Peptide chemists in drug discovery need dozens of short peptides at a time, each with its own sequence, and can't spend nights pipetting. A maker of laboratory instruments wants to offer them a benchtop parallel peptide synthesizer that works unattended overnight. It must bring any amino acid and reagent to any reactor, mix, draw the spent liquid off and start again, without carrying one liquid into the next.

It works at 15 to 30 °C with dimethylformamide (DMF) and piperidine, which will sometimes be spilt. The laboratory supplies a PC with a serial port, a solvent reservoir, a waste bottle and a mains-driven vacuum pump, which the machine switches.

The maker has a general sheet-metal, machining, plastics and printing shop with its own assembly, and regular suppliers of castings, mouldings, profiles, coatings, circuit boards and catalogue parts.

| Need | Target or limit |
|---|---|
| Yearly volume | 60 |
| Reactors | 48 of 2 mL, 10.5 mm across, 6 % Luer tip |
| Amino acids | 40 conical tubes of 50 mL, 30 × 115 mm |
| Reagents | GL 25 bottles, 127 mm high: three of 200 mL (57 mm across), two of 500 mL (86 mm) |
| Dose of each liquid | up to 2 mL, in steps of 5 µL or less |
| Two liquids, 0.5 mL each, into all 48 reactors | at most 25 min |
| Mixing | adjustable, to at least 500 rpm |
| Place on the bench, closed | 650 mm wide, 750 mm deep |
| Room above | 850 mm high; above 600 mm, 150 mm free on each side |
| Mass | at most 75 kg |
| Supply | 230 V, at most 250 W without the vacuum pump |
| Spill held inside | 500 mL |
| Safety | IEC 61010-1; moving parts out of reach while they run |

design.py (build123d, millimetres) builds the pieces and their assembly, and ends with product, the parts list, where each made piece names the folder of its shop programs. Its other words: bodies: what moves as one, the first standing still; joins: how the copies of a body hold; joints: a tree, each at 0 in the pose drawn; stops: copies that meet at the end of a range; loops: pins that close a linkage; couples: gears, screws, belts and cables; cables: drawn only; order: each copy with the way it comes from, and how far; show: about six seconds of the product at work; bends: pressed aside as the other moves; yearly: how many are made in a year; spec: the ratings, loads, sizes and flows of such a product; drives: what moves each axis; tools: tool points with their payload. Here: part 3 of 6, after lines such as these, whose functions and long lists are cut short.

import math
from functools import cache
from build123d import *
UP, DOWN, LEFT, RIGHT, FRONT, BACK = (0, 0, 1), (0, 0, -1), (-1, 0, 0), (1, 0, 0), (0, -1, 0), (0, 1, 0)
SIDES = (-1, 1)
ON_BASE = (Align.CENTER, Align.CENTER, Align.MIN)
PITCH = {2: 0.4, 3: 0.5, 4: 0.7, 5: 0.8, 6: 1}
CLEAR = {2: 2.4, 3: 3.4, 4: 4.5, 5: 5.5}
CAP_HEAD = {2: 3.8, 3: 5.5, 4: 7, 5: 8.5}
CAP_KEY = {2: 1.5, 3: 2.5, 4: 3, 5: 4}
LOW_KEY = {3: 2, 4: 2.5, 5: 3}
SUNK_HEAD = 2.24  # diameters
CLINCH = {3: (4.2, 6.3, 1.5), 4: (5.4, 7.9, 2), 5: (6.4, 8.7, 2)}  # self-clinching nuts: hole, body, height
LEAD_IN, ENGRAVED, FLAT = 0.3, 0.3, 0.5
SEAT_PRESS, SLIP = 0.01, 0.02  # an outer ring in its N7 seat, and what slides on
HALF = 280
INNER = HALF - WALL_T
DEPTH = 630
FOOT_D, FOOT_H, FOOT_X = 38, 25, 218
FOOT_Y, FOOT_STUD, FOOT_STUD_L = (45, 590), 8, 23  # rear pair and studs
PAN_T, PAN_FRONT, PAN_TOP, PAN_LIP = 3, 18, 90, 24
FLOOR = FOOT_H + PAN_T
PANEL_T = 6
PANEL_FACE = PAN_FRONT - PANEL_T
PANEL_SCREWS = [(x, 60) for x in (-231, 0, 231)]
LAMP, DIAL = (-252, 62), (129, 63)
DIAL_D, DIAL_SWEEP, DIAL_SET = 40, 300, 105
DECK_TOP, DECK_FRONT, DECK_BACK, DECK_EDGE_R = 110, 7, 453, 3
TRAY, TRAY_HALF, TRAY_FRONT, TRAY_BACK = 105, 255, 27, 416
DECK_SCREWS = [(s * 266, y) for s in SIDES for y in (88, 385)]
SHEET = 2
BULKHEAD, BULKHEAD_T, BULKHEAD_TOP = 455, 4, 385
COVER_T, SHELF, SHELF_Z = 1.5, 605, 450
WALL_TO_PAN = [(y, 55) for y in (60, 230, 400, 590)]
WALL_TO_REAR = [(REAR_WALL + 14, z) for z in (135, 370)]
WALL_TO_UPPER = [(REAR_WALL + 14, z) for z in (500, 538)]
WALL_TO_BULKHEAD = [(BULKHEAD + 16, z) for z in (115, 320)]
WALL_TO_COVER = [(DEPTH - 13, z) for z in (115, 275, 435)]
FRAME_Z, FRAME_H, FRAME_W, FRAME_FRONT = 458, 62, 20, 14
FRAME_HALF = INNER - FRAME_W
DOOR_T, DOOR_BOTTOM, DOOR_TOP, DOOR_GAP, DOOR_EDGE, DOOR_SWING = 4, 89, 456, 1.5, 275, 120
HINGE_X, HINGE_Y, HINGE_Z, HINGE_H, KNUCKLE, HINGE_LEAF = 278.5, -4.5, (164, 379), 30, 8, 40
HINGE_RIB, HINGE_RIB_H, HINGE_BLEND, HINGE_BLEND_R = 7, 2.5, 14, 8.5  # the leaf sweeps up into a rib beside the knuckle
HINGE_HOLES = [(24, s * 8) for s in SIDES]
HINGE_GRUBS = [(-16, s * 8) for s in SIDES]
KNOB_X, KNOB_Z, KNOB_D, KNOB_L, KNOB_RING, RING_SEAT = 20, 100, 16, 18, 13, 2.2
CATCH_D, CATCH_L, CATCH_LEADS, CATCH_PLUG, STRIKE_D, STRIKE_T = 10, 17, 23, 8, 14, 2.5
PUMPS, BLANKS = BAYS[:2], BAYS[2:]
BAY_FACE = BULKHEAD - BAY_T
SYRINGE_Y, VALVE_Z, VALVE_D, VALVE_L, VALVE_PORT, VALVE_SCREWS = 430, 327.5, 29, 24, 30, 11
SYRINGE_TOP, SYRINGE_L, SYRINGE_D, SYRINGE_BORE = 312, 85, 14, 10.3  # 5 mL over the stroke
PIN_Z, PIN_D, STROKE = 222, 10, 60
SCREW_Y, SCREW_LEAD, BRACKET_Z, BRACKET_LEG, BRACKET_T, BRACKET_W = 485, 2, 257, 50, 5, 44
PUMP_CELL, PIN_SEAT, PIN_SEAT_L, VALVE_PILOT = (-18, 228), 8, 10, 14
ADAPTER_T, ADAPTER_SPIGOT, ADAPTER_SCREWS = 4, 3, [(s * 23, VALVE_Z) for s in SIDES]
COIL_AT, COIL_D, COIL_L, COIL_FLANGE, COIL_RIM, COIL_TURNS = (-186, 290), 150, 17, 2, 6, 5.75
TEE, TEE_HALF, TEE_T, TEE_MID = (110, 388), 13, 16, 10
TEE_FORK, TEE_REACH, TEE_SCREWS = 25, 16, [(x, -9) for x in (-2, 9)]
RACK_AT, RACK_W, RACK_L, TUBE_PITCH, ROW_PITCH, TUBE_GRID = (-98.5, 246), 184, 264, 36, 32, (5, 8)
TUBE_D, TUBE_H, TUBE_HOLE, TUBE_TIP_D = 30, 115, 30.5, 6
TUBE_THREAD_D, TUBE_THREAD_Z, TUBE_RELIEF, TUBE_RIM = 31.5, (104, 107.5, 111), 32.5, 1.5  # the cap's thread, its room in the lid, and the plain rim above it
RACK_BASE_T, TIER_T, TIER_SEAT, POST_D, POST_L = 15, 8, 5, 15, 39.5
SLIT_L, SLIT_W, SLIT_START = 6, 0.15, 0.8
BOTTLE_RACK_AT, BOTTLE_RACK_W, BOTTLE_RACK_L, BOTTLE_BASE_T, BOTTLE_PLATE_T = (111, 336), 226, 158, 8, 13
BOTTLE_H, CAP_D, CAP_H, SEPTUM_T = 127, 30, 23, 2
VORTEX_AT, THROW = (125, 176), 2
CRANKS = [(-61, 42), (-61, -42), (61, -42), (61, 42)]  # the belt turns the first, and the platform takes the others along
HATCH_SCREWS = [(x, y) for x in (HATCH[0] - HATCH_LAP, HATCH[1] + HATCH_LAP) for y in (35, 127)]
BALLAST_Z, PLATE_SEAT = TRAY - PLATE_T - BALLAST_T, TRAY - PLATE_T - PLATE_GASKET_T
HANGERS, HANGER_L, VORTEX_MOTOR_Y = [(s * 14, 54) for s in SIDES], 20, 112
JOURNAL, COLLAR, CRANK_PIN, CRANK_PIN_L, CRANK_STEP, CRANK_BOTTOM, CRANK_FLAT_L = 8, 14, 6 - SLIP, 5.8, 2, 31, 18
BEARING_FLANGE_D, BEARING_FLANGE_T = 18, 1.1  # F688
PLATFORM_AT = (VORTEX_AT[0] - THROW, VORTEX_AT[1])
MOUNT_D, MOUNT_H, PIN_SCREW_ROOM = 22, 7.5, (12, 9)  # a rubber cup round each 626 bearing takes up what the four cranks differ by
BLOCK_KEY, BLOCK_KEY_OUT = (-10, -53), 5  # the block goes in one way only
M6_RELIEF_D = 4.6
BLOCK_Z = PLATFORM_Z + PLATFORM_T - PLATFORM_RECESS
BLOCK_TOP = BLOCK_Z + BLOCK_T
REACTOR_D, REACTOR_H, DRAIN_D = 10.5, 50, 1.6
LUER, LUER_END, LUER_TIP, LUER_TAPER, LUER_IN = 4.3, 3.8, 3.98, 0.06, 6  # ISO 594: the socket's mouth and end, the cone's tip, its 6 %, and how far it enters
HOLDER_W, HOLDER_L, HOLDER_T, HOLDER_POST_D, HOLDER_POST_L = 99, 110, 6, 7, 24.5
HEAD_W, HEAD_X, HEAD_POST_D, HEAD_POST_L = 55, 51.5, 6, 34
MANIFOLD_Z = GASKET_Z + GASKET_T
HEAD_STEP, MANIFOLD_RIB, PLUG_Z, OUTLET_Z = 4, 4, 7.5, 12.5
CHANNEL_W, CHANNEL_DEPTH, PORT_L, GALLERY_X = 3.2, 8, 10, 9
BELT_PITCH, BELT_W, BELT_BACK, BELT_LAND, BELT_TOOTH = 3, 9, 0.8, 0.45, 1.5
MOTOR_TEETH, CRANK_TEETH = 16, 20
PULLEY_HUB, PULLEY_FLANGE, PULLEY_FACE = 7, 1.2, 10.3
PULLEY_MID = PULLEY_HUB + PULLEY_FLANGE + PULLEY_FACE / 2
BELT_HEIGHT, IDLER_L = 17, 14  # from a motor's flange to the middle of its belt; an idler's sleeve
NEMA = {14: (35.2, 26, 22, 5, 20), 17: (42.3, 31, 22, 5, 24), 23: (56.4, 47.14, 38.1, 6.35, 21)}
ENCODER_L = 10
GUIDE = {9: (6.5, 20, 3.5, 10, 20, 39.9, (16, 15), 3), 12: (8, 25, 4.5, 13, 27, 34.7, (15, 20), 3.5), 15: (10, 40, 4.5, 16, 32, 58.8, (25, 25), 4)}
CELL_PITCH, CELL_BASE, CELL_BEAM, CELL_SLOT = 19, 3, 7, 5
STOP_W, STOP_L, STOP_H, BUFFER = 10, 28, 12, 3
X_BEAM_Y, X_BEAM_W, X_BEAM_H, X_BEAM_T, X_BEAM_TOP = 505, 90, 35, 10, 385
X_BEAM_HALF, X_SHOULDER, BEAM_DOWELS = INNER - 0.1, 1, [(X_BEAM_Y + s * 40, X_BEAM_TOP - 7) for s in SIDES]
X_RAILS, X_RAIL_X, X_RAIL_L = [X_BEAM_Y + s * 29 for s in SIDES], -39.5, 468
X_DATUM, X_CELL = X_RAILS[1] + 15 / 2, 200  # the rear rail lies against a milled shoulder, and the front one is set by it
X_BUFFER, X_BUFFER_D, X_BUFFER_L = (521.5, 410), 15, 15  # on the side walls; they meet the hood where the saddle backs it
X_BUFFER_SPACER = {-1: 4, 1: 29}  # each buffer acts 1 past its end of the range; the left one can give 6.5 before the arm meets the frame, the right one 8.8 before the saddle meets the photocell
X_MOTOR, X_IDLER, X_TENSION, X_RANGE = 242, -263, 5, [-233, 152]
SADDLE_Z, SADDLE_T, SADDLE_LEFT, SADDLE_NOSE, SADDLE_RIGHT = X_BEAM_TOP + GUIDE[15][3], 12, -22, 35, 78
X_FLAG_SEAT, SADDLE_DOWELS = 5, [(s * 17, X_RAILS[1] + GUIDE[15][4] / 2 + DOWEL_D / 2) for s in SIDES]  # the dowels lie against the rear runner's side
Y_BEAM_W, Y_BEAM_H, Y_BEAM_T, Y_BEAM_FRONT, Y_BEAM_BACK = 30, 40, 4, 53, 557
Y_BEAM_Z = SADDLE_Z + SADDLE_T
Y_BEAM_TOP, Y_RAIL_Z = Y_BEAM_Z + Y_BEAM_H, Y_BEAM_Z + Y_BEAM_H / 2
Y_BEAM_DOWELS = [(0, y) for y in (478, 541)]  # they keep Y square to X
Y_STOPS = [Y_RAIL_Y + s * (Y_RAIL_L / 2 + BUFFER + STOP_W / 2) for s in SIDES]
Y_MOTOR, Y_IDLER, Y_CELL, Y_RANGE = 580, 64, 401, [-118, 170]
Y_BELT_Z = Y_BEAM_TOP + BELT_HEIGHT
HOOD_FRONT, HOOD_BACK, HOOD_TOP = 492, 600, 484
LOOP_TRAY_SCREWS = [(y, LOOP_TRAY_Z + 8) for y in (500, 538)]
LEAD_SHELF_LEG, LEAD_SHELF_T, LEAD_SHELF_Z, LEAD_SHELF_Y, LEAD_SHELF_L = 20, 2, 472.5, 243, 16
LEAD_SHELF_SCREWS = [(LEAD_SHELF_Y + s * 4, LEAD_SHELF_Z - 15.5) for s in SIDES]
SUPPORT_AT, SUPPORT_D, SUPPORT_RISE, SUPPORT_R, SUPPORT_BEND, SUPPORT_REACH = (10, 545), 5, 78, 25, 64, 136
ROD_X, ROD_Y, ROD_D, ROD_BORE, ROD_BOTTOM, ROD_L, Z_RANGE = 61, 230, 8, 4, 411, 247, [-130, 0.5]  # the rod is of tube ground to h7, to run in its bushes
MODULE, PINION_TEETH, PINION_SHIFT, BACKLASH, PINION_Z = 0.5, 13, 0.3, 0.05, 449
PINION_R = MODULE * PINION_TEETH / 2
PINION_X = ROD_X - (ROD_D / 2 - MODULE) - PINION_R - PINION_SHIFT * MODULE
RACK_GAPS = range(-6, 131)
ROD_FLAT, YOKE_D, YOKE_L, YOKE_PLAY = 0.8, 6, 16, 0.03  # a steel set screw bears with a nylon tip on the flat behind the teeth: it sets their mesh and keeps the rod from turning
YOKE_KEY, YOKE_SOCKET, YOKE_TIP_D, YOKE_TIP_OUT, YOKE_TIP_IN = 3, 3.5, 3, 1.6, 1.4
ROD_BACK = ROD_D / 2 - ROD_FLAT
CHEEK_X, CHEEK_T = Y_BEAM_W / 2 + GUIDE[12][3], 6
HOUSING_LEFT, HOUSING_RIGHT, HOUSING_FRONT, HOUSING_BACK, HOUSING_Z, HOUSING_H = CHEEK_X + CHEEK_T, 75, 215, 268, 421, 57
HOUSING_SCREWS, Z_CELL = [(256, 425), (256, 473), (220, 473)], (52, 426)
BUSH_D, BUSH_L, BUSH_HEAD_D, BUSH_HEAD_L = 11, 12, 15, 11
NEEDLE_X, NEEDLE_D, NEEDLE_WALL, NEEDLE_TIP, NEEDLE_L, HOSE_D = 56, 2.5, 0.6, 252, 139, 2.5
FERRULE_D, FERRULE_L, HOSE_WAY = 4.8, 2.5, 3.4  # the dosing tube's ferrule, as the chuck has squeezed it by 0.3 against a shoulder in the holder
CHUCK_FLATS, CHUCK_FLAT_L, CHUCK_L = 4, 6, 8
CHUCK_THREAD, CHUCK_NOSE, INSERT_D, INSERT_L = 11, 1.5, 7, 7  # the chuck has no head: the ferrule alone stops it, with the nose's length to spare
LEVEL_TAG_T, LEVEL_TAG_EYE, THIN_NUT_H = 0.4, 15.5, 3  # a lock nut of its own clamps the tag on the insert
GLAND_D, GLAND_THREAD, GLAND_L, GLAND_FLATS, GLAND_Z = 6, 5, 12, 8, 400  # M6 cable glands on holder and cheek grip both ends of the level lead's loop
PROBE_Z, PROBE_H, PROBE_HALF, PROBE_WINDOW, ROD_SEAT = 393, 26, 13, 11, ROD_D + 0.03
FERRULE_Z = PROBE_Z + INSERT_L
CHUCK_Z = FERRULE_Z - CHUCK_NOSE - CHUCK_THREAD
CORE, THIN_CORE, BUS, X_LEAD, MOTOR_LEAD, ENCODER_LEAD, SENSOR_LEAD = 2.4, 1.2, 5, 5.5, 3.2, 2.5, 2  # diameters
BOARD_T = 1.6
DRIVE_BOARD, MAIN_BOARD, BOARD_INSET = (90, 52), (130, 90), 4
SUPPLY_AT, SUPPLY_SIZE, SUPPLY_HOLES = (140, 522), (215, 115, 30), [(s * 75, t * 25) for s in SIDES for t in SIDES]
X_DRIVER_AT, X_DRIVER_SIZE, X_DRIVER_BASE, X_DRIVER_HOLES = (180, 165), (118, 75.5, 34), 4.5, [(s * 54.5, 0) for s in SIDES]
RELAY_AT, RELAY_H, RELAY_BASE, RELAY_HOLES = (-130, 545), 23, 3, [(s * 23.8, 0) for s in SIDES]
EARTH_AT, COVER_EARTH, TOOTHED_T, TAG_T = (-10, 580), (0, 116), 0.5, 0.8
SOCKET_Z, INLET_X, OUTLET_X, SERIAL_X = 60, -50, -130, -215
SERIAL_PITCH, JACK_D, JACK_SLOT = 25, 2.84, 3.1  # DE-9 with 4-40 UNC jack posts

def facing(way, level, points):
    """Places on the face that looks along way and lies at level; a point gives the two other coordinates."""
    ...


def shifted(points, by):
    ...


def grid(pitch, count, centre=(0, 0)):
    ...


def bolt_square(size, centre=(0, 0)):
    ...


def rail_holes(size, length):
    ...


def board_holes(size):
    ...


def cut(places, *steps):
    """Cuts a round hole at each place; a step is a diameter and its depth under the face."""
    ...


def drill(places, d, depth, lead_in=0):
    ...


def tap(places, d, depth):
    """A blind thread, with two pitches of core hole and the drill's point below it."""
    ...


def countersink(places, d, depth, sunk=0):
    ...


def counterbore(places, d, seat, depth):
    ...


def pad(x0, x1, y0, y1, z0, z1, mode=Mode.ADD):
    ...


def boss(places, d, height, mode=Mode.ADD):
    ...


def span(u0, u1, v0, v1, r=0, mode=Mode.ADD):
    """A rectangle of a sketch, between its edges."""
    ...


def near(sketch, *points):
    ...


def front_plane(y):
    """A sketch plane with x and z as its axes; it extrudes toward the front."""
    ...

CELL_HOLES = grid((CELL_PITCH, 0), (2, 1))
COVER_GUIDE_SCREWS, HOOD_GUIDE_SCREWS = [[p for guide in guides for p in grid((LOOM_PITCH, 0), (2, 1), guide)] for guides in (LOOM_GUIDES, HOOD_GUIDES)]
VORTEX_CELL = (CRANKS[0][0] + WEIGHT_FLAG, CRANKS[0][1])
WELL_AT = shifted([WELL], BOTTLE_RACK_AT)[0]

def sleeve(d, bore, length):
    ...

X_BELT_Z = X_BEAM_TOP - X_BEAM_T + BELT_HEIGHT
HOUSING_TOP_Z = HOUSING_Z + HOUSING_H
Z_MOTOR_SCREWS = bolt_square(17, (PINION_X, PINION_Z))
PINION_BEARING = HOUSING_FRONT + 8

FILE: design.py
def make_z_housing():
    length = HOUSING_BACK - HOUSING_FRONT
    with BuildPart() as housing:
        with BuildSketch(front_plane(HOUSING_BACK)):
            span(HOUSING_LEFT, HOUSING_RIGHT, HOUSING_Z, HOUSING_TOP_Z, 1)
        extrude(amount=length)
        axis = [(PINION_X, PINION_Z)]
        drill(facing(FRONT, HOUSING_FRONT, axis), 8.5, length)
        drill(facing(FRONT, HOUSING_FRONT, axis), 10 - SEAT_PRESS, PINION_BEARING - HOUSING_FRONT, LEAD_IN)  # seat of a 623 bearing
        drill(facing(BACK, HOUSING_BACK, axis), NEMA[17][2] + 0.1, 30, LEAD_IN)
        drill(facing(FRONT, HOUSING_FRONT, Z_MOTOR_SCREWS), 6, 7)
        drill(facing(FRONT, HOUSING_FRONT, Z_MOTOR_SCREWS), CLEAR[3], length)
        cut(facing(BACK, HOUSING_BACK, Z_MOTOR_SCREWS), (4.5, 0), (4.5, 24), (0, 25.35))
        tap(facing(FRONT, HOUSING_FRONT, shifted(CELL_HOLES, Z_CELL)), 3, 6)
        drill(facing(UP, HOUSING_TOP_Z, [(ROD_X, ROD_Y)]), BUSH_D, HOUSING_H, LEAD_IN)
        drill(facing(RIGHT, HOUSING_RIGHT, HOUSING_SCREWS), CLEAR[4], HOUSING_RIGHT - HOUSING_LEFT)
        drill(facing(RIGHT, HOUSING_RIGHT, [(ROD_Y, PINION_Z)]), YOKE_D, HOUSING_RIGHT - ROD_X)
        tap(facing(RIGHT, HOUSING_RIGHT, LEAD_SHELF_SCREWS), 3, 6)
    return housing.part


def make_lead_shelf():
    """The angle that the carriage's cables are tied to; its heel lies on the y axis."""
    with BuildPart() as shelf:
        with BuildSketch(Plane.XZ):
            span(0, LEAD_SHELF_LEG, 0, LEAD_SHELF_T)
            span(0, LEAD_SHELF_T, 0, LEAD_SHELF_LEG)
        extrude(amount=LEAD_SHELF_L / 2, both=True)
        drill(facing(LEFT, 0, [(y - LEAD_SHELF_Y, LEAD_SHELF_Z - z) for y, z in LEAD_SHELF_SCREWS]), CLEAR[3], LEAD_SHELF_T)
    return shelf.part


def rod_bush(head_d, head_l):
    r, bore = BUSH_D / 2 + 0.025, ROD_D / 2 + 0.055  # the press closes the bore by 0.05
    with BuildPart() as bush:
        with BuildSketch(Plane.XZ):
            Polygon((bore, -BUSH_L), (r - 0.4, -BUSH_L), (r, 0.8 - BUSH_L), (r, 0), (head_d / 2, 0), (head_d / 2, head_l), (bore, head_l), align=None)
        revolve(axis=Axis.Z)
    return bush.part


def make_upper_bush():
    return rod_bush(BUSH_HEAD_D, BUSH_HEAD_L)


def make_lower_bush():
    return rod_bush(BUSH_HEAD_D - 1, 1.5)


def make_z_rod():
    pitch, slope = math.pi * MODULE, math.tan(math.radians(20))
    line = MODULE - ROD_D / 2
    half = lambda x: pitch / 4 + BACKLASH / 2 - (x - line) * slope
    with BuildPart() as rod:
        add(sleeve(ROD_D, ROD_BORE, ROD_L))
        with BuildSketch(Plane.XZ):
            root, out = line + 1.25 * MODULE, line - 1.2 * MODULE
            comb = [(x, PINION_Z - ROD_BOTTOM + k * pitch + s * half(x)) for k in RACK_GAPS for x, s in ((out, -1), (root, -1), (root, 1), (out, 1))]
            Polygon(*comb, (out - 1, comb[-1][1]), (out - 1, comb[0][1]), align=None)
        extrude(amount=ROD_D / 2, both=True, mode=Mode.SUBTRACT)
        pad(ROD_BACK, ROD_D, -ROD_D, ROD_D, 0, ROD_L, Mode.SUBTRACT)
    return rod.part


def pinion_outline():
    """Involute teeth of 20 degrees; one points along x."""
    angle = math.radians(20)
    base, tip, root = PINION_R * math.cos(angle), PINION_R + MODULE * (1 + PINION_SHIFT), PINION_R - MODULE * (1.25 - PINION_SHIFT)
    involute = lambda a: math.tan(a) - a
    half = lambda r: (math.pi * MODULE / 2 + 2 * PINION_SHIFT * MODULE * math.tan(angle) - BACKLASH) / (2 * PINION_R) + involute(angle) - involute(math.acos(min(base / r, 1)))
    radii = [root] + [base + (tip - base) * k / 4 for k in range(5)]
    flank = [(r, -half(r)) for r in radii] + [(r, half(r)) for r in radii[::-1]]
    turns = [2 * math.pi * k / PINION_TEETH for k in range(PINION_TEETH)]
    with BuildSketch() as teeth:
        Polygon(*[(r * math.cos(t + a), r * math.sin(t + a)) for t in turns for r, a in flank], align=None)
    return teeth.sketch


PINION_FACE, PINION_HUB, PINION_END, PINION_HUB_D, PINION_NECK = 6, 10.5, 23, 12, 4.8
PINION_SEAT, PINION_GRUB = ROD_Y - PINION_BEARING, 18.5


def make_pinion():
    """z = 0 is the middle of the teeth; the hub takes the motor's shaft."""
    journal = (3 - SLIP) / 2  # slides into the 623 bearing, with retaining compound
    with BuildPart() as pinion:
        with BuildSketch(Plane.XZ):
            Polygon((0, -PINION_SEAT - 4.5), (1.2, -PINION_SEAT - 4.5), (journal, -PINION_SEAT - 4.2), (journal, -PINION_SEAT), (PINION_NECK / 2, -PINION_SEAT), (PINION_NECK / 2, PINION_HUB),
                    (PINION_HUB_D / 2, PINION_HUB), (PINION_HUB_D / 2, PINION_END), (2.51, PINION_END), (2.51, PINION_HUB + 2.5), (0, PINION_HUB + 1), align=None)
        revolve(axis=Axis.Z)
        extrude(pinion_outline(), amount=PINION_FACE / 2, both=True)
        drill(facing(RIGHT, PINION_HUB_D / 2, [(0, PINION_GRUB)]), 3, PINION_HUB_D / 2)
    return pinion.part


PROBE_GRUB, PROBE_ARM, LEAD_WAY = ROD_BOTTOM + 4, 2 * (GLAND_Z - PROBE_Z), 6.5


def make_probe_holder():
    """The block that insulates the needle from the rod; its origin lies under the rod's axis."""
    offset_x, flag, shoulder = NEEDLE_X - ROD_X, (Z_CELL[0] - ROD_X, HOUSING_FRONT - CELL_BEAM - ROD_Y), FERRULE_Z + FERRULE_L - PROBE_Z
    tip, eye, half = CHEEK_X - ROD_X, offset_x - LEVEL_TAG_EYE, PROBE_ARM / 2
    with BuildPart() as holder:
        with BuildSketch() as outline:
            span(-PROBE_HALF, PROBE_HALF, flag[1] - 4, half, 2)
            span(tip, 0, -half, half, 2)
            fillet(near(outline, (-PROBE_HALF, -half)), 4.5)
        extrude(amount=PROBE_H)
        pad(tip, -PROBE_HALF, flag[1], half, PROBE_ARM, PROBE_H, Mode.SUBTRACT)  # what is left is the arm for the level lead's gland
        drill(facing(UP, PROBE_H, [(0, 0)]), ROD_SEAT, PROBE_Z + PROBE_H - ROD_BOTTOM, LEAD_IN)
        drill(facing(UP, PROBE_H, [(0, 0)]), ROD_D - 1.5, PROBE_H / 2)
        cut(facing(UP, PROBE_H, [flag]), (1.95, 0), (1.95, 5), (0, 5.6))
        cut(facing(DOWN, 0, [(offset_x, 0)]), (INSERT_D, 0), (INSERT_D, INSERT_L), (FERRULE_D + 0.2, INSERT_L), (FERRULE_D + 0.2, shoulder), (HOSE_WAY, shoulder), (HOSE_WAY, PROBE_H / 2))
        with BuildSketch(front_plane(half)):  # the dosing tube crosses over here
            span(offset_x - 4, 4, shoulder + 1.6, ROD_BOTTOM - PROBE_Z - 1.5, 2.2)
        extrude(amount=PROBE_WINDOW, mode=Mode.SUBTRACT)
        drill(facing(RIGHT, PROBE_HALF, [(0, PROBE_GRUB - PROBE_Z)]), 4, PROBE_HALF)
        cut(facing(LEFT, tip, [(0, half)]), (INSERT_D, 0), (INSERT_D, eye - tip), (0, eye - tip + 0.3 * INSERT_D))
        drill(facing(DOWN, 0, [(eye, 0)]), LEAD_WAY, half + 4)  # the lead comes down to its tag here
    return holder.part


def make_needle_chuck():
    """A flat-ended M6 fitting, with the needle soldered into its socket; tag and lock nut pass over its stem."""
    r, neck, socket = (NEEDLE_D + 0.05) / 2, M6_RELIEF_D / 2, NEEDLE_TIP + NEEDLE_L - CHUCK_Z  # with play for the solder
    bore, run_in, end = NEEDLE_D / 2 - NEEDLE_WALL, 3 - neck, CHUCK_THREAD + CHUCK_NOSE
    with BuildPart() as chuck:
        with BuildSketch(Plane.XZ):
            Polygon((r, -CHUCK_L), (neck, -CHUCK_L), (neck, 0), (3, run_in), (3, CHUCK_THREAD - run_in), (neck, CHUCK_THREAD), (neck, end),
                    (bore, end), (bore, socket + 0.6 * (r - bore)), (r, socket), align=None)
        revolve(axis=Axis.Z)
        for s in SIDES:  # spanner flats
            pad(-neck, neck, s * CHUCK_FLATS / 2, s * CHUCK_FLATS, -CHUCK_L, CHUCK_FLAT_L - CHUCK_L, Mode.SUBTRACT)
    return chuck.part


def make_needle():
    r = NEEDLE_D / 2
    with BuildPart() as needle:
        with BuildSketch(Plane.XZ):
            Polygon((r - NEEDLE_WALL, 0), (r - 0.3, 0), (r, 3), (r, NEEDLE_L), (r - NEEDLE_WALL, NEEDLE_L), align=None)
        revolve(axis=Axis.Z)
    return needle.part


# ---------------------------------------------------------------- boards

def bare_board(size):
    with BuildPart() as board:
        with BuildSketch():
            Rectangle(*size)
            with Locations(*board_holes(size)):
                Circle(1.6, mode=Mode.SUBTRACT)
        extrude(amount=BOARD_T)
    return board.part


def make_main_board():
    return bare_board(MAIN_BOARD)


def make_drive_board():
    return bare_board(DRIVE_BOARD)


# ---------------------------------------------------------------- bought: fasteners and bearings

def hexagon(flats, z, height, mode=Mode.ADD):
    extrude(Pos(0, 0, z) * Face(Wire.make_polygon([Vector(flats / math.sqrt(3), 0).rotate(Axis.Z, 60 * k) for k in range(6)])), amount=height, dir=UP, mode=mode)


@cache
def make_screw(kind, d, length):
    r, tip = d / 2, [(0, -length), (0.38 * d, -length), (d / 2, 0.12 * d - length)]
    top = {"Cap": d, "Button": 0.55 * d, "Tapping": 2.4}.get(kind, 0)
    with BuildPart() as screw:
        with BuildSketch(Plane.XZ):
            if kind == "Cap":
                Polygon(*tip, (r, 0), (CAP_HEAD[d] / 2, 0), (CAP_HEAD[d] / 2, 0.9 * d), (CAP_HEAD[d] / 2 - 0.1 * d, d), (0, d), align=None)
            elif kind in ("Button", "Tapping"):
                with BuildLine():
                    Polyline((0.38 * d, top), (0, top), *tip, (r, 0), (0.95 * d, 0), (0.95 * d, 0.08 * d))
                    RadiusArc((0.95 * d, 0.08 * d), (0.38 * d, top), -1.1 * d)
                make_face()
            elif kind == "Set":
                Polygon(*tip, (r, 0), (0, 0), align=None)
            else:
                head = SUNK_HEAD * d / 2 if kind == "Countersunk" else d
                Polygon(*tip, (r, r - head), (head, 0), (0, 0), align=None)
        revolve(axis=Axis.Z)
        key = CAP_KEY[d] if kind == "Cap" else d / 2 if kind == "Set" else LOW_KEY.get(d, 2)
        hexagon(key, top - 0.42 * d, 0.42 * d, Mode.SUBTRACT)
    return screw.part


def revolved(*points):
    with BuildPart() as part:
        with BuildSketch(Plane.XZ):
            Polygon(*points, align=None)
        revolve(axis=Axis.Z)
    return part.part


def make_hex_nut(d, flats, height):
    with BuildPart() as nut:
        hexagon(flats, 0, height)
        Cylinder(d / 2, height, align=ON_BASE, mode=Mode.SUBTRACT)
    return nut.part


def make_clinch_nut(d):
    hole, body, height = CLINCH[d]
    return revolved((d / 2, -0.9), (hole / 2, -0.9), (hole / 2, 0), (body / 2, 0), (body / 2, height), (d / 2, height))


def make_stud(d, length):
    return revolved((0, 0), (d / 2, 0), (d / 2, length), (0, length))

def make_toothed_washer():
    with BuildPart() as washer:
        with BuildSketch():
            Circle(4)
            Circle(2.15, mode=Mode.SUBTRACT)
            with PolarLocations(4, 8):
                Rectangle(1.6, 1, mode=Mode.SUBTRACT)
        extrude(amount=TOOTHED_T)
    return washer.part


def make_pin(d, length):
    return revolved((0, 0), (0.4 * d, 0), (d / 2, 0.1 * d), (d / 2, length - 0.1 * d), (0.4 * d, length), (0, length))


BEARINGS = {688: (8, 10.6, 16, 5), 626: (6, 10.2, 19, 6), 623: (3, 5.2, 10, 4)}  # bore, inner ring, outside, width


def make_inner_ring(size):
    bore, ring, _, width = BEARINGS[size]
    return sleeve(ring, bore, width)


def make_outer_ring(size, flanged):
    bore, ring, outside, width = BEARINGS[size]
    shield, land = ring / 2 + 0.05, (outside - ring + bore) / 2
    rim = [(BEARING_FLANGE_D / 2, 0), (BEARING_FLANGE_D / 2, BEARING_FLANGE_T), (outside / 2, BEARING_FLANGE_T)] if flanged else [(outside / 2, 0)]
    return revolved((land, 0), *rim, (outside / 2, width), (land, width), (land, width - 0.3), (shield, width - 0.3), (shield, 0.3), (land, 0.3))


def make_e_clip():
    with BuildPart() as clip:
        with BuildSketch():
            Circle(6)
            Circle(3, mode=Mode.SUBTRACT)
            span(0, 6, -2.6, 2.6, mode=Mode.SUBTRACT)
        extrude(amount=0.7)
    return clip.part


def make_screw_cap():
    with BuildPart() as cap:
        with BuildSketch(Plane.XZ):
            with BuildLine():
                Polyline((0, 2), (0, 0), (5.8, 0))
                RadiusArc((5.8, 0), (0, 2), -9.4)
            make_face()
        revolve(axis=Axis.Z)
        hexagon(LOW_KEY[5] + 0.02, -2, 2)
    return cap.part


def make_grip_ring():
    with BuildPart() as ring:
        Torus(KNOB_D / 2, 1)
    return ring.part


def make_v_ring():
    """Its lip runs on z = 0, and is drawn as it is before it presses."""
    r = COLLAR / 2 - 0.1
    return revolved((r, 2.2), (r + 2.7, -0.3), (r + 3, 0.1), (r + 1.2, 2.2), (r + 3, 2.2), (r + 3, 4.5), (r, 4.5))


def make_buffer():
    return revolved((0, 0), (4, 0), (4, 1 - BUFFER), (3, -BUFFER), (0, -BUFFER))


def make_x_buffer():
    with BuildPart() as buffer:
        Cylinder(X_BUFFER_D / 2, X_BUFFER_L, align=ON_BASE)
        fillet(buffer.edges().group_by(Axis.Z)[-1], 1)
        drill(facing(DOWN, 0, [(0, 0)]), 4, 4)
    return buffer.part


def make_bearing_cup():
    """It has a lip on each side of the outer ring, and is drawn as it is before the bearing and the platform squeeze it."""
    _, _, outside, width = BEARINGS[626]
    bore, r = outside / 2 - 0.1, MOUNT_D / 2 + 0.1
    return revolved((bore, 0), (bore - 0.5, 0), (bore, -1), (r, -1), (r, MOUNT_H - 0.5), (r - 0.5, MOUNT_H), (8, MOUNT_H), (8, width), (bore, width))


def make_idler_screw():
    with BuildPart() as screw:
        add(revolved((0, -30), (1.9, -30), (2.5, -29.4), (2.5, 0), (4.5, 0), (4.5, 1.5), (0, 1.5)))
        hexagon(LOW_KEY[5], -0.5, 2, Mode.SUBTRACT)
    return screw.part


def make_yoke_screw():
    """z = 0 is the end of its tip."""
    with BuildPart() as screw:
        boss([Pos(0, 0, YOKE_TIP_OUT)], YOKE_D, YOKE_L - YOKE_TIP_OUT)
        chamfer(screw.edges().filter_by(GeomType.CIRCLE), 0.6 * PITCH[YOKE_D])
        drill(facing(DOWN, YOKE_TIP_OUT, [(0, 0)]), YOKE_TIP_D, YOKE_TIP_IN)
        hexagon(YOKE_KEY, YOKE_L - YOKE_SOCKET, YOKE_SOCKET, Mode.SUBTRACT)
    return screw.part


def make_yoke_tip():
    with BuildPart() as tip:
        Cylinder(YOKE_TIP_D / 2, YOKE_TIP_OUT + YOKE_TIP_IN, align=ON_BASE)
        chamfer(tip.edges().sort_by(Axis.Z)[0], 0.08 * YOKE_TIP_D)
    return tip.part


def make_nylon_screw():
    with BuildPart() as screw:
        add(revolved((0, -16), (1.1, -16), (1.5, -15.6), (1.5, 0), (2.75, 0), (2.75, 1.7), (2.4, 2), (0, 2)))
        pad(-3, 3, -0.4, 0.4, 1.1, 2, Mode.SUBTRACT)
    return screw.part


# ---------------------------------------------------------------- bought: cabinet fittings and electrics

def make_foot():
    with BuildPart() as foot:
        with BuildSketch(Plane.XZ) as profile:
            Polygon((0, -FOOT_H), (FOOT_D / 2 - 0.5, -FOOT_H), (FOOT_D / 2, 0), (FOOT_STUD / 2, 0), (FOOT_STUD / 2, FOOT_STUD_L), (0, FOOT_STUD_L), align=None)
            fillet(near(profile, (FOOT_D / 2, -FOOT_H)), 4)
        revolve(axis=Axis.Z)
    return foot.part


def make_grommet(hole, bore, lip, panel):
    """Its round head lies under z = 0; the tapered end is pushed through the panel."""
    r, head = hole / 2, lip + 1
    with BuildPart() as grommet:
        with BuildSketch(Plane.XZ) as profile:
            Polygon((bore / 2, -head), (r + lip, -head), (r + lip, 0), (r, 0), (r, panel), (r + 1.2, panel), (r - 0.5, panel + 2), (bore / 2, panel + 2), align=None)
            fillet(near(profile, (r + lip, -head)), lip)
        revolve(axis=Axis.Z)
    return grommet.part


def make_hinge_base():
    """The half on the wall; z is the pin, and the wall lies toward +y."""
    r, wall = KNUCKLE / 2, HALF - HINGE_X
    with BuildPart() as base:
        with BuildSketch():
            Circle(r)
            span(wall, r, 0, 32)
            with Locations(Rot(0, 0, DOOR_SWING)):  # the lug that stops the door
                span(-6, 0, -1, -HINGE_Y - 2)
        extrude(amount=HINGE_H / 2, both=True)
        Cylinder(r + 0.3, HINGE_H / 2 + 0.4, mode=Mode.SUBTRACT)
        pad(-2 * r, 2 * r, -2 * r, 0, -HINGE_H / 4 - 0.2, HINGE_H / 4 + 0.2, Mode.SUBTRACT)
        Cylinder(1.5, HINGE_H)
        countersink(facing(RIGHT, r, HINGE_HOLES), 3, r - wall)
    return base.part


def make_hinge_clamp():
    """The half that grips the door's edge."""
    r, face, edge = KNUCKLE / 2, -HINGE_Y, DOOR_EDGE - HINGE_X
    with BuildPart() as clamp:
        with BuildSketch():
            span(-HINGE_LEAF, edge + 1.5, face - 2, face)
            span(edge, edge + 1.5, face, face + DOOR_T + 3.3)
            span(-26, edge, face + DOOR_T + 0.3, face + DOOR_T + 3.3)
            Circle(r + 0.2, mode=Mode.SUBTRACT)
        extrude(amount=HINGE_H / 2, both=True)
        fillet([edge for edge in clamp.faces().filter_by(Axis.Y).sort_by(Axis.Y)[0].edges() if edge.center().X < -2 * r], 1)  # the leaf's rim
        with BuildSketch():
            span(-HINGE_BLEND, -HINGE_RIB, face - 2 - HINGE_RIB_H, face - 1)
            with Locations((-HINGE_BLEND, face - 2 - HINGE_BLEND_R)):
                Circle(HINGE_BLEND_R, mode=Mode.SUBTRACT)
        extrude(amount=HINGE_H / 2 - 1, both=True)
        Cylinder(r + 0.2, HINGE_H / 2)
        Cylinder(1.53, HINGE_H, mode=Mode.SUBTRACT)
        drill(facing(BACK, face + DOOR_T + 3.3, HINGE_GRUBS), 4, 3)
    return clamp.part


def make_door_catch():
    r, face = CATCH_D / 2 + 0.045, DECK_FRONT - DOOR_T - STRIKE_T
    return revolved((0, -CATCH_L), (r, -CATCH_L), (r, 0), (6, 0), (6, face), (0, face))  # its barbed ribs are drawn smooth


def make_door_strike():
    with BuildPart() as strike:
        Cylinder(STRIKE_D / 2, STRIKE_T, align=ON_BASE)
        countersink(facing(UP, STRIKE_T, [(0, 0)]), 4, STRIKE_T)
    return strike.part


def make_lamp():
    return revolved((0, -22), (6, -22), (6, 0), (8, 0), (8, 2), (7, 3), (4.5, 3), (4.5, 1), (0, 1))


def make_lamp_lens():
    with BuildPart() as lens:
        with BuildSketch(Plane.XZ) as profile:
            span(0, 4.5, 1, 6.5)
            fillet(near(profile, (4.5, 6.5)), 3.4)
        revolve(axis=Axis.Z)
    return lens.part


def make_potentiometer():
    return revolved((0, -12), (12, -12), (12, 0), (4, 0), (4, 10), (3.03, 10), (3.03, -2), (0, -2))


def make_socket(flange, body, screws, mouth):
    """A panel connector: its flange lies on z = 0 and the plug comes from +z."""
    with BuildPart() as socket:
        with BuildSketch():
            RectangleRounded(*flange, 3)
            for x, y in screws:
                SlotCenterPoint((0, 0), (x, y), 9)
        extrude(amount=3)
        with BuildSketch():
            RectangleRounded(*body[:2], 1.6)
        extrude(amount=-body[2])
        with BuildSketch(Plane.XY.offset(3)):
            with Locations(mouth[:2]):
                RectangleRounded(*mouth[2:], 2)
        extrude(amount=-0.6 * body[2], mode=Mode.SUBTRACT)
        drill(facing(UP, 3, screws), CLEAR[3], 3)
    return socket.part


def make_mains_inlet():
    with BuildPart() as inlet:
        add(make_socket((51.5, 31), (47, 27, 24), grid((0, 40), (1, 2)), (-13.5, 0, 16.5, 24)))
        pad(8, 20, -9.5, 9.5, 3, 6)  # rocker
        pad(-3.5, 4, -12, 12, 3, 4)  # fuse drawer
    return inlet.part


def make_serial_socket():
    with BuildPart() as socket:
        with BuildSketch():
            RectangleRounded(30.8, 12.5, 1)
            with Locations(*grid((SERIAL_PITCH, 0), (2, 1))):
                Circle(JACK_SLOT / 2, mode=Mode.SUBTRACT)
        extrude(amount=1)
        with BuildSketch():  # rear shell
            RectangleRounded(19.3, 10.7, 2)
        extrude(amount=-10)
        with BuildSketch(Plane.XY.offset(1)) as shell:
            Trapezoid(17.4, 7.9, 80)
            fillet(shell.vertices(), 2.5)
        extrude(amount=6)
    return socket.part


def make_jack_post():
    with BuildPart() as post:
        hexagon(4.75, 0, 5)
        boss(facing(DOWN, 0, [(0, 0)]), JACK_D, 8)
        drill(facing(UP, 5, [(0, 0)]), JACK_D, 4)
    return post.part


def make_power_supply():
    length, width, height = SUPPLY_SIZE
    with BuildPart() as supply:
        pad(17 - length / 2, length / 2, -width / 2, width / 2, 0, height)
        pad(-length / 2, 17 - length / 2, -width / 2, width / 2, 0, 8)
        pad(2.5 - length / 2, 17 - length / 2, -44, 44, 8, 20)  # covered terminals
        with BuildSketch(Plane.XY.offset(height)):
            with Locations(*grid((12, 0), (15, 1), (8.5, 0))):
                SlotOverall(90, 4, rotation=90)
        extrude(amount=-1, mode=Mode.SUBTRACT)
        drill(facing(DOWN, 0, SUPPLY_HOLES), 4, 4)
    return supply.part


def make_x_driver():
    length, width, height = X_DRIVER_SIZE
    with BuildPart() as driver:
        pad(-length / 2, length / 2, -width / 2, width / 2, 0, X_DRIVER_BASE)
        pad(10 - length / 2, length / 2 - 10, -width / 2, width / 2, 0, height)
        drill(facing(UP, X_DRIVER_BASE, X_DRIVER_HOLES), CLEAR[4], X_DRIVER_BASE)
    return driver.part


def make_pump_relay():
    with BuildPart() as relay:
        pad(-30, 30, -22.5, 22.5, 0, RELAY_H)
        for s in SIDES:
            pad(s * 19, s * 30, -5, 5, RELAY_BASE, RELAY_H, Mode.SUBTRACT)
        drill(facing(UP, RELAY_BASE, RELAY_HOLES), CLEAR[4], RELAY_BASE)
    return relay.part


def make_earth_tag():
    with BuildPart() as tag:
        with BuildSketch():
            Circle(4)
            span(0, 14, -2, 2)
            Circle(2.15, mode=Mode.SUBTRACT)
        extrude(amount=TAG_T)
        pad(8, 14, -2, 2, 0, 4)
    return tag.part


def make_level_tag():
    with BuildPart() as tag:
        with BuildSketch():
            Circle(5.25)
            span(0, 18, -2.25, 2.25)
            Circle(3.2, mode=Mode.SUBTRACT)
            with Locations((LEVEL_TAG_EYE, 0)):
                Circle(1, mode=Mode.SUBTRACT)
        extrude(amount=LEVEL_TAG_T)
    return tag.part


def make_lead_gland():
    """Its cap nut has closed the seal on the lead; the thread points to -z."""
    with BuildPart() as gland:
        boss([Pos(0, 0, -GLAND_THREAD)], GLAND_D, GLAND_THREAD + GLAND_L)
        hexagon(GLAND_FLATS, 0, 3)
        hexagon(GLAND_FLATS, 5, GLAND_L - 6)
        drill(facing(UP, GLAND_L, [(0, 0)]), SENSOR_LEAD, GLAND_L)
        drill(facing(DOWN, -GLAND_THREAD, [(0, 0)]), 3.5, GLAND_THREAD + 5)
    return gland.part


def make_photocell():
    with BuildPart() as cell:
        with BuildSketch():
            SlotCenterToCenter(CELL_PITCH - 0.8, 6.4)
        extrude(amount=CELL_BASE)
        for s in SIDES:
            pad(s * CELL_SLOT / 2, s * 6, -3.2, 3.2, CELL_BASE, CELL_BEAM + 2.5)
        drill(facing(UP, CELL_BASE, CELL_HOLES), 3.2, CELL_BASE)
    return cell.part


# ---------------------------------------------------------------- bought: motors, guideways and belts

def make_stepper(size, length):
    side, _, pilot, shaft, _ = NEMA[size]
    with BuildPart() as motor:
        with BuildSketch() as square:
            Rectangle(side, side)
            chamfer(square.vertices(), 4)
        extrude(amount=-length)
        with BuildSketch(Plane.XY.offset(-8)):  # the laminations lie a little inside the end caps
            Rectangle(side, side)
            RectangleRounded(side - 0.6, side - 0.6, 9, mode=Mode.SUBTRACT)
        extrude(amount=17 - length, mode=Mode.SUBTRACT)
        boss([Location()], pilot, 1.6 if size == 23 else 2)
        drill(facing(UP, 2, [(0, 0)]), shaft + 0.1, 10)
        if size == 23:
            drill(facing(UP, 0, bolt_square(size)), 5.2, 5)
            drill(facing(UP, -5, bolt_square(size)), 9.6, length)
        else:
            drill(facing(UP, 0, bolt_square(size)), 3, 4.5)
    return motor.part


def make_stepper_shaft(size):
    d, length = NEMA[size][3:]
    with BuildPart() as shaft:
        boss([Pos(0, 0, -7.8)], d, length + 7.8)
        pad(d / 2 - 0.5, d, -d, d, 4, length, Mode.SUBTRACT)
    return shaft.part


def make_encoder():
    with BuildPart() as encoder:
        with BuildSketch():
            RectangleRounded(30, 34, 10)
        extrude(amount=-ENCODER_L)
    return encoder.part


def make_lead_screw():
    return revolved((0, -7.8), (2.5, -7.8), (2.5, 2.5), (4, 2.5), (4, 99), (3, 100), (0, 100))


def make_lead_nut():
    with BuildPart() as nut:
        add(revolved((4, -11.5), (5.1, -11.5), (5.1, 0), (11, 0), (11, 3.5), (4, 3.5)))
        drill(facing(UP, 3.5, grid((0, 16), (1, 2)) + grid((16, 0), (2, 1))), 3.5, 3.5)
    return nut.part


def rail_section(size, play):
    height = GUIDE[size][0]
    with BuildSketch(Plane.YZ) as section:
        span(-size / 2 - play, size / 2 + play, 0, height + play)
        with Locations(*[(s * (size / 2 + 0.3), 0.68 * height) for s in SIDES]):  # ball tracks
            Circle(1.2 - play, mode=Mode.SUBTRACT)
    return section.sketch


def make_rail(size, length):
    height, _, seat = GUIDE[size][:3]
    with BuildPart() as rail:
        extrude(rail_section(size, 0), amount=length / 2, both=True)
        cut(facing(UP, height, [(x, 0) for x in rail_holes(size, length)]), (6, 0), (6, seat), (3.5, seat), (3.5, height))
    return rail.part


def make_runner(size):
    top, width, length, holes, depth = GUIDE[size][3:]
    with BuildPart() as runner:
        pad(6 - length / 2, length / 2 - 6, -width / 2, width / 2, top / 4, top)
        pad(-length / 2, length / 2, 0.4 - width / 2, width / 2 - 0.4, top / 4, top - 0.5)  # end caps and wipers
        extrude(rail_section(size, 0.1), amount=length, both=True, mode=Mode.SUBTRACT)
        drill(facing(UP, top, grid(holes, (2, 2))), 3, depth)
    return runner.part


def toothed_wheel(teeth, turn=0):
    """Teeth and flanges, about the belt's middle; a groove lies at the angle turn from the x axis."""
    r = teeth * BELT_PITCH / (2 * math.pi) - 0.38
    with BuildPart() as wheel:
        with BuildSketch():
            Circle(r)
            with PolarLocations(r, teeth, turn):
                Polygon((0.3, -1.1), (0.3, 1.1), (-1.28, 0.65), (-1.28, -0.65), align=None, mode=Mode.SUBTRACT)
        extrude(amount=PULLEY_FACE / 2, both=True)
        boss(facing(UP, PULLEY_FACE / 2, [(0, 0)]) + facing(DOWN, -PULLEY_FACE / 2, [(0, 0)]), 2 * r + 3.5, PULLEY_FLANGE)
    return wheel.part


def make_pulley(teeth, bore, turn=0):
    hub = teeth - 4
    with BuildPart() as pulley:
        add(toothed_wheel(teeth, turn))
        boss([Pos(0, 0, -PULLEY_MID)], hub, PULLEY_HUB)
        Cylinder(bore / 2, 3 * PULLEY_MID, mode=Mode.SUBTRACT)
        drill(facing(RIGHT, hub / 2, [(0, PULLEY_HUB / 2 - PULLEY_MID)]), 3, hub / 2)
    return pulley.part


def make_idler():
    with BuildPart() as idler:
        add(toothed_wheel(MOTOR_TEETH))
        Cylinder(4.03, IDLER_L, mode=Mode.SUBTRACT)
    return idler.part


def make_idler_sleeve():
    half = IDLER_L / 2
    return revolved((2.55, -half), (5, -half), (5, 0.55 - half), (4, 0.55 - half), (4, half - 0.55), (5, half - 0.55), (5, half), (2.55, half))


class BeltLoop:
    """The pitch line of a belt round wheels (x, y, teeth), listed counter-clockwise."""

    def __init__(self, *wheels):
        self.wheels = [(Vector(x, y), teeth * BELT_PITCH / (2 * math.pi)) for x, y, teeth in wheels]
        pairs = list(zip(self.wheels, self.wheels[1:] + self.wheels[:1]))
        self.leaves = [math.atan2((b - a).Y, (b - a).X) - math.acos((r - s) / (b - a).length) for (a, r), (b, s) in pairs]
        self.wraps = [(angle - self.leaves[k - 1]) % (2 * math.pi) for k, angle in enumerate(self.leaves)]
        self.runs = [math.sqrt((b - a).length ** 2 - (r - s) ** 2) for (a, r), (b, s) in pairs]
        self.starts = [0]
        for (_, r), wrap, run in zip(self.wheels, self.wraps, self.runs):
            self.starts.append(self.starts[-1] + r * wrap + run)
        self.teeth = round(self.starts[-1] / BELT_PITCH)
        self.pitch = self.starts[-1] / self.teeth

    def point(self, s, out):
        k = max(i for i, start in enumerate(self.starts[:-1]) if start <= s + 1e-9)
        (centre, r), s = self.wheels[k], s - self.starts[k]
        angle = self.leaves[k - 1] + min(s / r, self.wraps[k])
        return centre + Vector(r + out, max(s - r * self.wraps[k], 0)).rotate(Axis.Z, math.degrees(angle))

    def phase(self, k):
        """The angle of the first tooth that lies on wheel k."""
        return math.degrees(self.leaves[k - 1] + ((self.pitch / 2 - self.starts[k]) % self.pitch) / self.wheels[k][1])


X_LOOP = BeltLoop((X_IDLER, X_BEAM_Y, MOTOR_TEETH), (X_MOTOR, X_BEAM_Y, MOTOR_TEETH))
Y_LOOP = BeltLoop((0, Y_IDLER, MOTOR_TEETH), (0, Y_MOTOR, MOTOR_TEETH))
VORTEX_LOOP = BeltLoop((*CRANKS[0], CRANK_TEETH), (0, VORTEX_MOTOR_Y, MOTOR_TEETH))


def make_belt(loop):
    tooth = ((-0.9, BELT_LAND), (-0.5, BELT_TOOTH), (0.5, BELT_TOOTH), (0.9, BELT_LAND))
    inside = Wire.make_polygon([loop.point((k + 0.5) * loop.pitch + u, -depth) for k in range(loop.teeth) for u, depth in tooth])
    back = []
    for k, (_, r) in enumerate(loop.wheels):
        arc = [loop.point(loop.starts[k] + f * r * loop.wraps[k], BELT_BACK) for f in (0, 0.5, 1)]
        back += [Edge.make_three_point_arc(*arc), Edge.make_line(arc[-1], loop.point(loop.starts[(k + 1) % len(loop.wheels)], BELT_BACK))]
    return Solid.extrude(Face(Wire(back), [inside]).translate((0, 0, -BELT_W / 2)), (0, 0, BELT_W))


# ---------------------------------------------------------------- bought: wetted parts

WASTE_L = 27
VALVE_MID, VALVE_SEAT = BAY_FACE - SYRINGE_Y, VALVE_Z - SYRINGE_TOP
VALVE_WAYS = [Vector(0, 1).rotate(Axis.Z, angle) for angle in (VALVE_PORT, -VALVE_PORT, 180)]  # solvent, needle, syringe
VALVE_MOUTHS = [Plane(way * r + Vector(0, 0, VALVE_MID), z_dir=way).location for way, r in zip(VALVE_WAYS, (VALVE_D / 2, VALVE_D / 2, VALVE_SEAT))]
TEE_WAYS = [Vector(RIGHT).rotate(Axis.Z, angle) for angle in (180 - TEE_FORK, 180 + TEE_FORK, 0)]  # pump 1, pump 2, coil
TEE_MOUTHS = [Plane(way * TEE_REACH + Vector(0, 0, TEE_MID), x_dir=UP, z_dir=way).location for way in TEE_WAYS]


def make_valve_body():
    with BuildPart() as body:
        Cylinder(VALVE_D / 2, VALVE_L, align=ON_BASE)
        chamfer(body.edges().group_by(Axis.Z)[-1], 0.6)
        boss([VALVE_MOUTHS[2] * Pos(0, 0, -4)], 10, 4)
        boss(facing(DOWN, 0, [(0, 0)]), VALVE_PILOT - 0.05, 2)  # takes the syringe's thrust into the plate
        drill(facing(DOWN, -2, [(0, 0)]), 10, VALVE_L - 2)
        cut(VALVE_MOUTHS, (6, 0), (6, 6), (1.5, 6), (1.5, 12))  # M6 ports with flat bottoms
        counterbore(facing(UP, VALVE_L, grid((2 * VALVE_SCREWS, 0), (2, 1))), 2, 2, VALVE_L)
    return body.part


def make_valve_plug():
    with BuildPart() as plug:
        boss([Pos(0, 0, 0.2)], 9.96, VALVE_L - 4.2)
        with BuildSketch():  # socket for the motor's D shaft
            Circle(2.55)
            span(2.05, 3, -3, 3, mode=Mode.SUBTRACT)
        extrude(amount=8, mode=Mode.SUBTRACT)
        boss([Plane((0, 0, VALVE_MID), z_dir=way).location * Pos(0, 0, -0.5) for way in VALVE_WAYS[1:]], 1.5, 6, Mode.SUBTRACT)
    return plug.part


def make_tube_fitting():
    with BuildPart() as fitting:
        with BuildSketch(Plane.XY.offset(3.5)):
            RectangleRounded(9, 9, 1)
        extrude(amount=6.5)
        boss([Pos(0, 0, -6)], 6, 9.5)
        drill(facing(UP, 10, [(0, 0)]), HOSE_D + 0.3, 16)
    return fitting.part


def make_waste_fitting():
    with BuildPart() as fitting:
        boss([Pos(0, 0, -PORT_L)], 6, PORT_L)
        hexagon(11, 0, 6)
        boss([Pos(0, 0, 6)], 9.5, 7)
        with BuildSketch(Plane.XY.offset(13)):  # knurled nut
            Circle(6.5)
            with PolarLocations(6.8, 16):
                Circle(0.6, mode=Mode.SUBTRACT)
        extrude(amount=WASTE_L - 13)
        drill(facing(UP, WASTE_L, [(0, 0)]), 3.5, WASTE_L + PORT_L)
    return fitting.part


def make_port_plug():
    with BuildPart() as plug:
        add(revolved((0, -PORT_L), (3, -PORT_L), (3, 0), (4.1, 0), (4.1, 1.5), (3.5, 2), (0, 2)))
        hexagon(3, -1, 3, Mode.SUBTRACT)
    return plug.part


def make_tee():
    with BuildPart() as tee:
        with BuildSketch():
            span(-2 * TEE_REACH, TEE_REACH, -TEE_HALF, TEE_HALF, 2)
        extrude(amount=TEE_T)
        for mouth in TEE_MOUTHS[:2]:  # each inlet has a face square to it
            split(bisect_by=Plane(mouth), keep=Keep.BOTTOM)
        cut(TEE_MOUTHS, (6, 0), (6, 6), (1.5, 6), (1.5, TEE_REACH + 0.5))  # M6 ports with flat bottoms
        drill(facing(UP, TEE_T, TEE_SCREWS), CLEAR[3], TEE_T)
    return tee.part


def make_syringe_collar():
    return revolved((0.75, 6), (3, 6), (3, 0), (7.75, 0), (7.75, -9), (SYRINGE_D / 2, -9), (SYRINGE_D / 2, -3), (SYRINGE_BORE / 2, -3), (SYRINGE_BORE / 2, -8.5), (0.75, -8.5))


def make_syringe_barrel():
    return revolved((SYRINGE_BORE / 2, -3), (SYRINGE_D / 2, -3), (SYRINGE_D / 2, 2 - SYRINGE_L), (SYRINGE_BORE / 2, 2 - SYRINGE_L))


def make_syringe_foot():
    r = SYRINGE_D / 2
    return revolved((3.1, -SYRINGE_L), (r + 0.6, -SYRINGE_L), (r + 0.6, 7.5 - SYRINGE_L), (r, 7.5 - SYRINGE_L), (r, 2 - SYRINGE_L), (3.1, 2 - SYRINGE_L))


def make_piston():
    return revolved((0, -9), (SYRINGE_BORE / 2, -9), (SYRINGE_BORE / 2, -17), (0, -17))


def make_plunger():
    eye = PIN_Z - SYRINGE_TOP
    with BuildPart() as plunger:
        boss([Pos(0, 0, eye + 3)], 6, -eye - 20)
        boss(facing(FRONT, 3, [(0, eye)]), 8, 6)
        drill(facing(FRONT, -3, [(0, eye)]), CLEAR[3], 6)
    return plunger.part


def make_conical_tube():
    r, crest = TUBE_D / 2, TUBE_THREAD_D / 2
    rings = [point for z in TUBE_THREAD_Z for point in ((r, z - 1), (crest, z), (r, z + 1))]  # its thread is drawn as rings
    return revolved((0, 0), (TUBE_TIP_D / 2, 0), (r - 1.2, 15), *rings, (r, TUBE_H), (r - 1, TUBE_H), (r - 1, TUBE_THREAD_Z[0]), (r - 2.2, 15.3), (2.5, 1), (0, 1))


def make_bottle(d, shoulder):
    with BuildPart() as bottle:
        for wall, mode in ((0, Mode.ADD), (2.5, Mode.SUBTRACT)):
            r, neck = d / 2 - wall, 12.5 - wall
            with BuildSketch(Plane.XZ) as profile:
                with BuildLine():
                    Polyline((neck, 101 - wall), (neck, BOTTLE_H), (0, BOTTLE_H), (0, wall), (r, wall), (r, shoulder))
                    Spline((r, shoulder), (neck, 101 - wall), tangents=((0, 1), (-0.96, 0.28)), tangent_scalars=(1.2, 1.2))
                make_face()
                fillet(near(profile, (r, wall)), 6 - wall)
            revolve(axis=Axis.Z, mode=mode)
    return bottle.part


def make_bottle_cap():
    with BuildPart() as cap:
        with BuildSketch(Plane.XY.offset(2)):
            Circle(CAP_D / 2)
            with PolarLocations(CAP_D / 2 + 0.3, 24):
                Circle(1.1, mode=Mode.SUBTRACT)
        extrude(amount=4 - CAP_H)
        boss([Pos(0, 0, 2 - CAP_H)], CAP_D + 2, 4)
        drill(facing(UP, 2, [(0, 0)]), 15, 2)
        drill(facing(DOWN, 2 - CAP_H, [(0, 0)]), 25, CAP_H - 2)
    return cap.part


def make_bottle_septum():
    with BuildPart() as septum:
        with BuildSketch():
            Circle(12.2)
            Rectangle(SLIT_L, SLIT_W, mode=Mode.SUBTRACT)
            Rectangle(SLIT_W, SLIT_L, mode=Mode.SUBTRACT)
        extrude(amount=SEPTUM_T)
    return septum.part


def make_reactor():
    r, tip, cone = REACTOR_D / 2, LUER_TIP / 2, 7.5
    return revolved((1, -LUER_IN), (tip, -LUER_IN), (tip + cone * LUER_TAPER / 2, cone - LUER_IN), (2.7, cone - LUER_IN), (2.7, 6), (r, 7), (r, REACTOR_H), (r - 0.7, REACTOR_H), (r - 0.7, 8), (1, 7))


def make_frit():
    return revolved((0, 8), (REACTOR_D / 2 - 0.7, 8), (REACTOR_D / 2 - 0.7, 11), (0, 11))


# ---------------------------------------------------------------- where the units stand

def at(point, z=0):
    return Pos(point[0], point[1], z)


def turned_to(origin, z_dir, x_dir=RIGHT):
    return Plane(origin, x_dir=x_dir, z_dir=z_dir).location


def within(frames, places):
    return [frame * place for frame in frames for place in places]


def wheel_place(loop, k, z, z_dir=UP):
    centre = loop.wheels[k][0]
    return turned_to((centre.X, centre.Y, z), z_dir, Vector(RIGHT).rotate(Axis.Z, loop.phase(k)))


DOOR = {-1: "left door", 1: "right door"}
PUMP = [Pos(x, 0, 0) for x in PUMPS]
RACK, BOTTLES, VORTEX, BLOCK = at(RACK_AT), at(BOTTLE_RACK_AT), at(VORTEX_AT), at(PLATFORM_AT)
VALVE = turned_to((0, BAY_FACE, VALVE_Z), FRONT)
VALVE_MOTOR = turned_to((0, BULKHEAD + ADAPTER_T, VALVE_Z), FRONT)
PLUNGER_MOTOR = turned_to((0, SCREW_Y, BRACKET_Z + BRACKET_T), DOWN)
SYRINGE = Pos(0, SYRINGE_Y, SYRINGE_TOP)
Z_MOTOR = turned_to((PINION_X, HOUSING_BACK, PINION_Z), FRONT)
PINION = turned_to((PINION_X, ROD_Y, PINION_Z), BACK)
X_FLANGE, VORTEX_FLANGE = X_BEAM_TOP - X_BEAM_T, BALLAST_Z - HANGER_L
VORTEX_BELT_Z = VORTEX_FLANGE - BELT_HEIGHT
X_PULLEY, Y_PULLEY = wheel_place(X_LOOP, 1, X_BELT_Z), wheel_place(Y_LOOP, 1, Y_BELT_Z)
VORTEX_PULLEY = VORTEX * wheel_place(VORTEX_LOOP, 1, VORTEX_BELT_Z, DOWN)
CRANK_AXES = shifted(CRANKS, VORTEX_AT)
PIN_AXES = shifted(CRANKS, PLATFORM_AT)
CRANK_PULLEY = turned_to((*CRANK_AXES[0], VORTEX_BELT_Z), DOWN, LEFT)  # its set screw meets the crank's flat
HINGES = {s: [Location((s * HINGE_X, HINGE_Y, z), (0, 90 - 90 * s, 0)) for z in HINGE_Z] for s in SIDES}
KNOBS = {s: turned_to((s * KNOB_X, 0, KNOB_Z), FRONT) for s in SIDES}
CORNERS = [Location((s * FRAME_HALF, FRAME_FRONT + FRAME_W, FRAME_Z), (0, 90 - 90 * s, 0)) for s in SIDES]
POT = turned_to((DIAL[0], PAN_FRONT, DIAL[1]), FRONT)
DIAL_KNOB = POT * Location((0, 0, PANEL_T + 1.5), (0, 0, 90 + DIAL_SWEEP / 2 - DIAL_SET))
LAMP_PLACE = turned_to((LAMP[0], PANEL_FACE, LAMP[1]), FRONT)
STOPS = [turned_to((Y_BEAM_W / 2, y, Y_RAIL_Z), RIGHT, BACK) for y in Y_STOPS]
BUFFERS = [stop * turned_to((-s * STOP_W / 2, 0, STOP_H - 4.5), (s, 0, 0), BACK) for stop, s in zip(STOPS, SIDES)]
X_BUFFERS = [place for s in SIDES for place in facing((-s, 0, 0), s * (INNER - X_BUFFER_SPACER[s]), [X_BUFFER])]
CELLS = {"x": Location((X_CELL, X_RAILS[0], X_BEAM_TOP + STOP_H), (0, 0, 90)), "y": Pos(0, Y_CELL, Y_BEAM_TOP), "z": turned_to((Z_CELL[0], HOUSING_FRONT, Z_CELL[1]), FRONT),
         "vortex": VORTEX * turned_to((*VORTEX_CELL, BALLAST_Z), DOWN),
         **{f"pump {n}": pump * turned_to((PUMP_CELL[0], BULKHEAD, PUMP_CELL[1]), BACK) for n, pump in enumerate(PUMP, 1)}}
STOP_BLOCKS = [Location((X_CELL, X_RAILS[0], X_BEAM_TOP + STOP_H), (180, 0, 0))] + STOPS  # the first, with its plain face up
X_DRIVER = turned_to((X_DRIVER_AT[0], BULKHEAD + BULKHEAD_T, X_DRIVER_AT[1]), BACK)
COIL = turned_to((COIL_AT[0], BULKHEAD, COIL_AT[1]), FRONT)
TEE_PLACE = turned_to((TEE[0], BULKHEAD, TEE[1]), FRONT)
SERIAL = turned_to((SERIAL_X, DEPTH, SOCKET_Z), BACK)
JACKS = within([SERIAL], facing(UP, 0, grid((SERIAL_PITCH, 0), (2, 1))))
DOWELS = ([place for s in SIDES for place in facing((-s, 0, 0), s * HALF, BEAM_DOWELS)] + facing(DOWN, Y_BEAM_Z + Y_BEAM_T, Y_BEAM_DOWELS) + facing(UP, SADDLE_Z - 4, SADDLE_DOWELS)
          + within([BLOCK], facing(DOWN, BLOCK_Z + BLOCK_KEY_OUT, [BLOCK_KEY])))
CLINCH_NUTS = {  # by thread: the sheet that each is pressed into, and where
    3: [("Rear cover-1", place) for place in facing(DOWN, SHELF_Z - COVER_T, COVER_GUIDE_SCREWS)]
    + [("Arm hood-1", place) for place in facing(DOWN, HOOD_TOP - SHEET, HOOD_GUIDE_SCREWS) + facing(LEFT, SADDLE_RIGHT, LOOP_TRAY_SCREWS)],
    4: [(sheet, place) for sheet, t, points in (("Rear wall-1", SHEET, WALL_TO_REAR), ("Upper panel-1", SHEET, WALL_TO_UPPER), ("Rear cover-1", COVER_T, WALL_TO_COVER), ("Base pan-1", PAN_T, WALL_TO_PAN))
        for s in SIDES for place in facing((-s, 0, 0), s * (INNER - t), points)]
    + [("Base pan-1", place) for place in facing(UP, FLOOR, shifted(HATCH_SCREWS, VORTEX_AT)) + facing(DOWN, FOOT_H, shifted(RELAY_HOLES, RELAY_AT))],
    5: [("Base pan-1", place) for place in facing(BACK, PAN_FRONT + PAN_T, PANEL_SCREWS) + facing(DOWN, PAN_TOP - PAN_T, DECK_SCREWS)],
}
# Earth: a stud in the pan and one in the rear cover; toothed washers under two screws of each wall bite through its paint and bond it to pan and bulkhead
PAN_EARTH, REAR_EARTH = at(EARTH_AT, FLOOR), turned_to((COVER_EARTH[0], DEPTH - COVER_T, COVER_EARTH[1]), FRONT, DOWN)
WALL_EARTHS = [place for s in SIDES for place in facing((s, 0, 0), s * HALF, [WALL_TO_PAN[-1], WALL_TO_BULKHEAD[0]])]

BOTTLE_Z = TRAY + BOTTLE_BASE_T
BOTTLE_TOP = BOTTLE_Z + POST_L + BOTTLE_PLATE_T
HOLDER_Z = BLOCK_TOP + HOLDER_POST_L
OUTLET = BLOCK * turned_to((HEAD_X + HEAD_W / 2, 0, MANIFOLD_Z + OUTLET_Z), RIGHT, BACK)
WELL_OUTLET = turned_to((*WELL_AT, PAN_TOP), DOWN)
SUPPORT = at(SUPPORT_AT, HOOD_TOP)
GLANDS = facing(LEFT, CHEEK_X, [(ROD_Y, GLAND_Z), (HOUSING_FRONT, GLAND_Z)])
YOKE = turned_to((ROD_X + ROD_BACK + YOKE_PLAY, ROD_Y, PINION_Z), RIGHT, BACK)
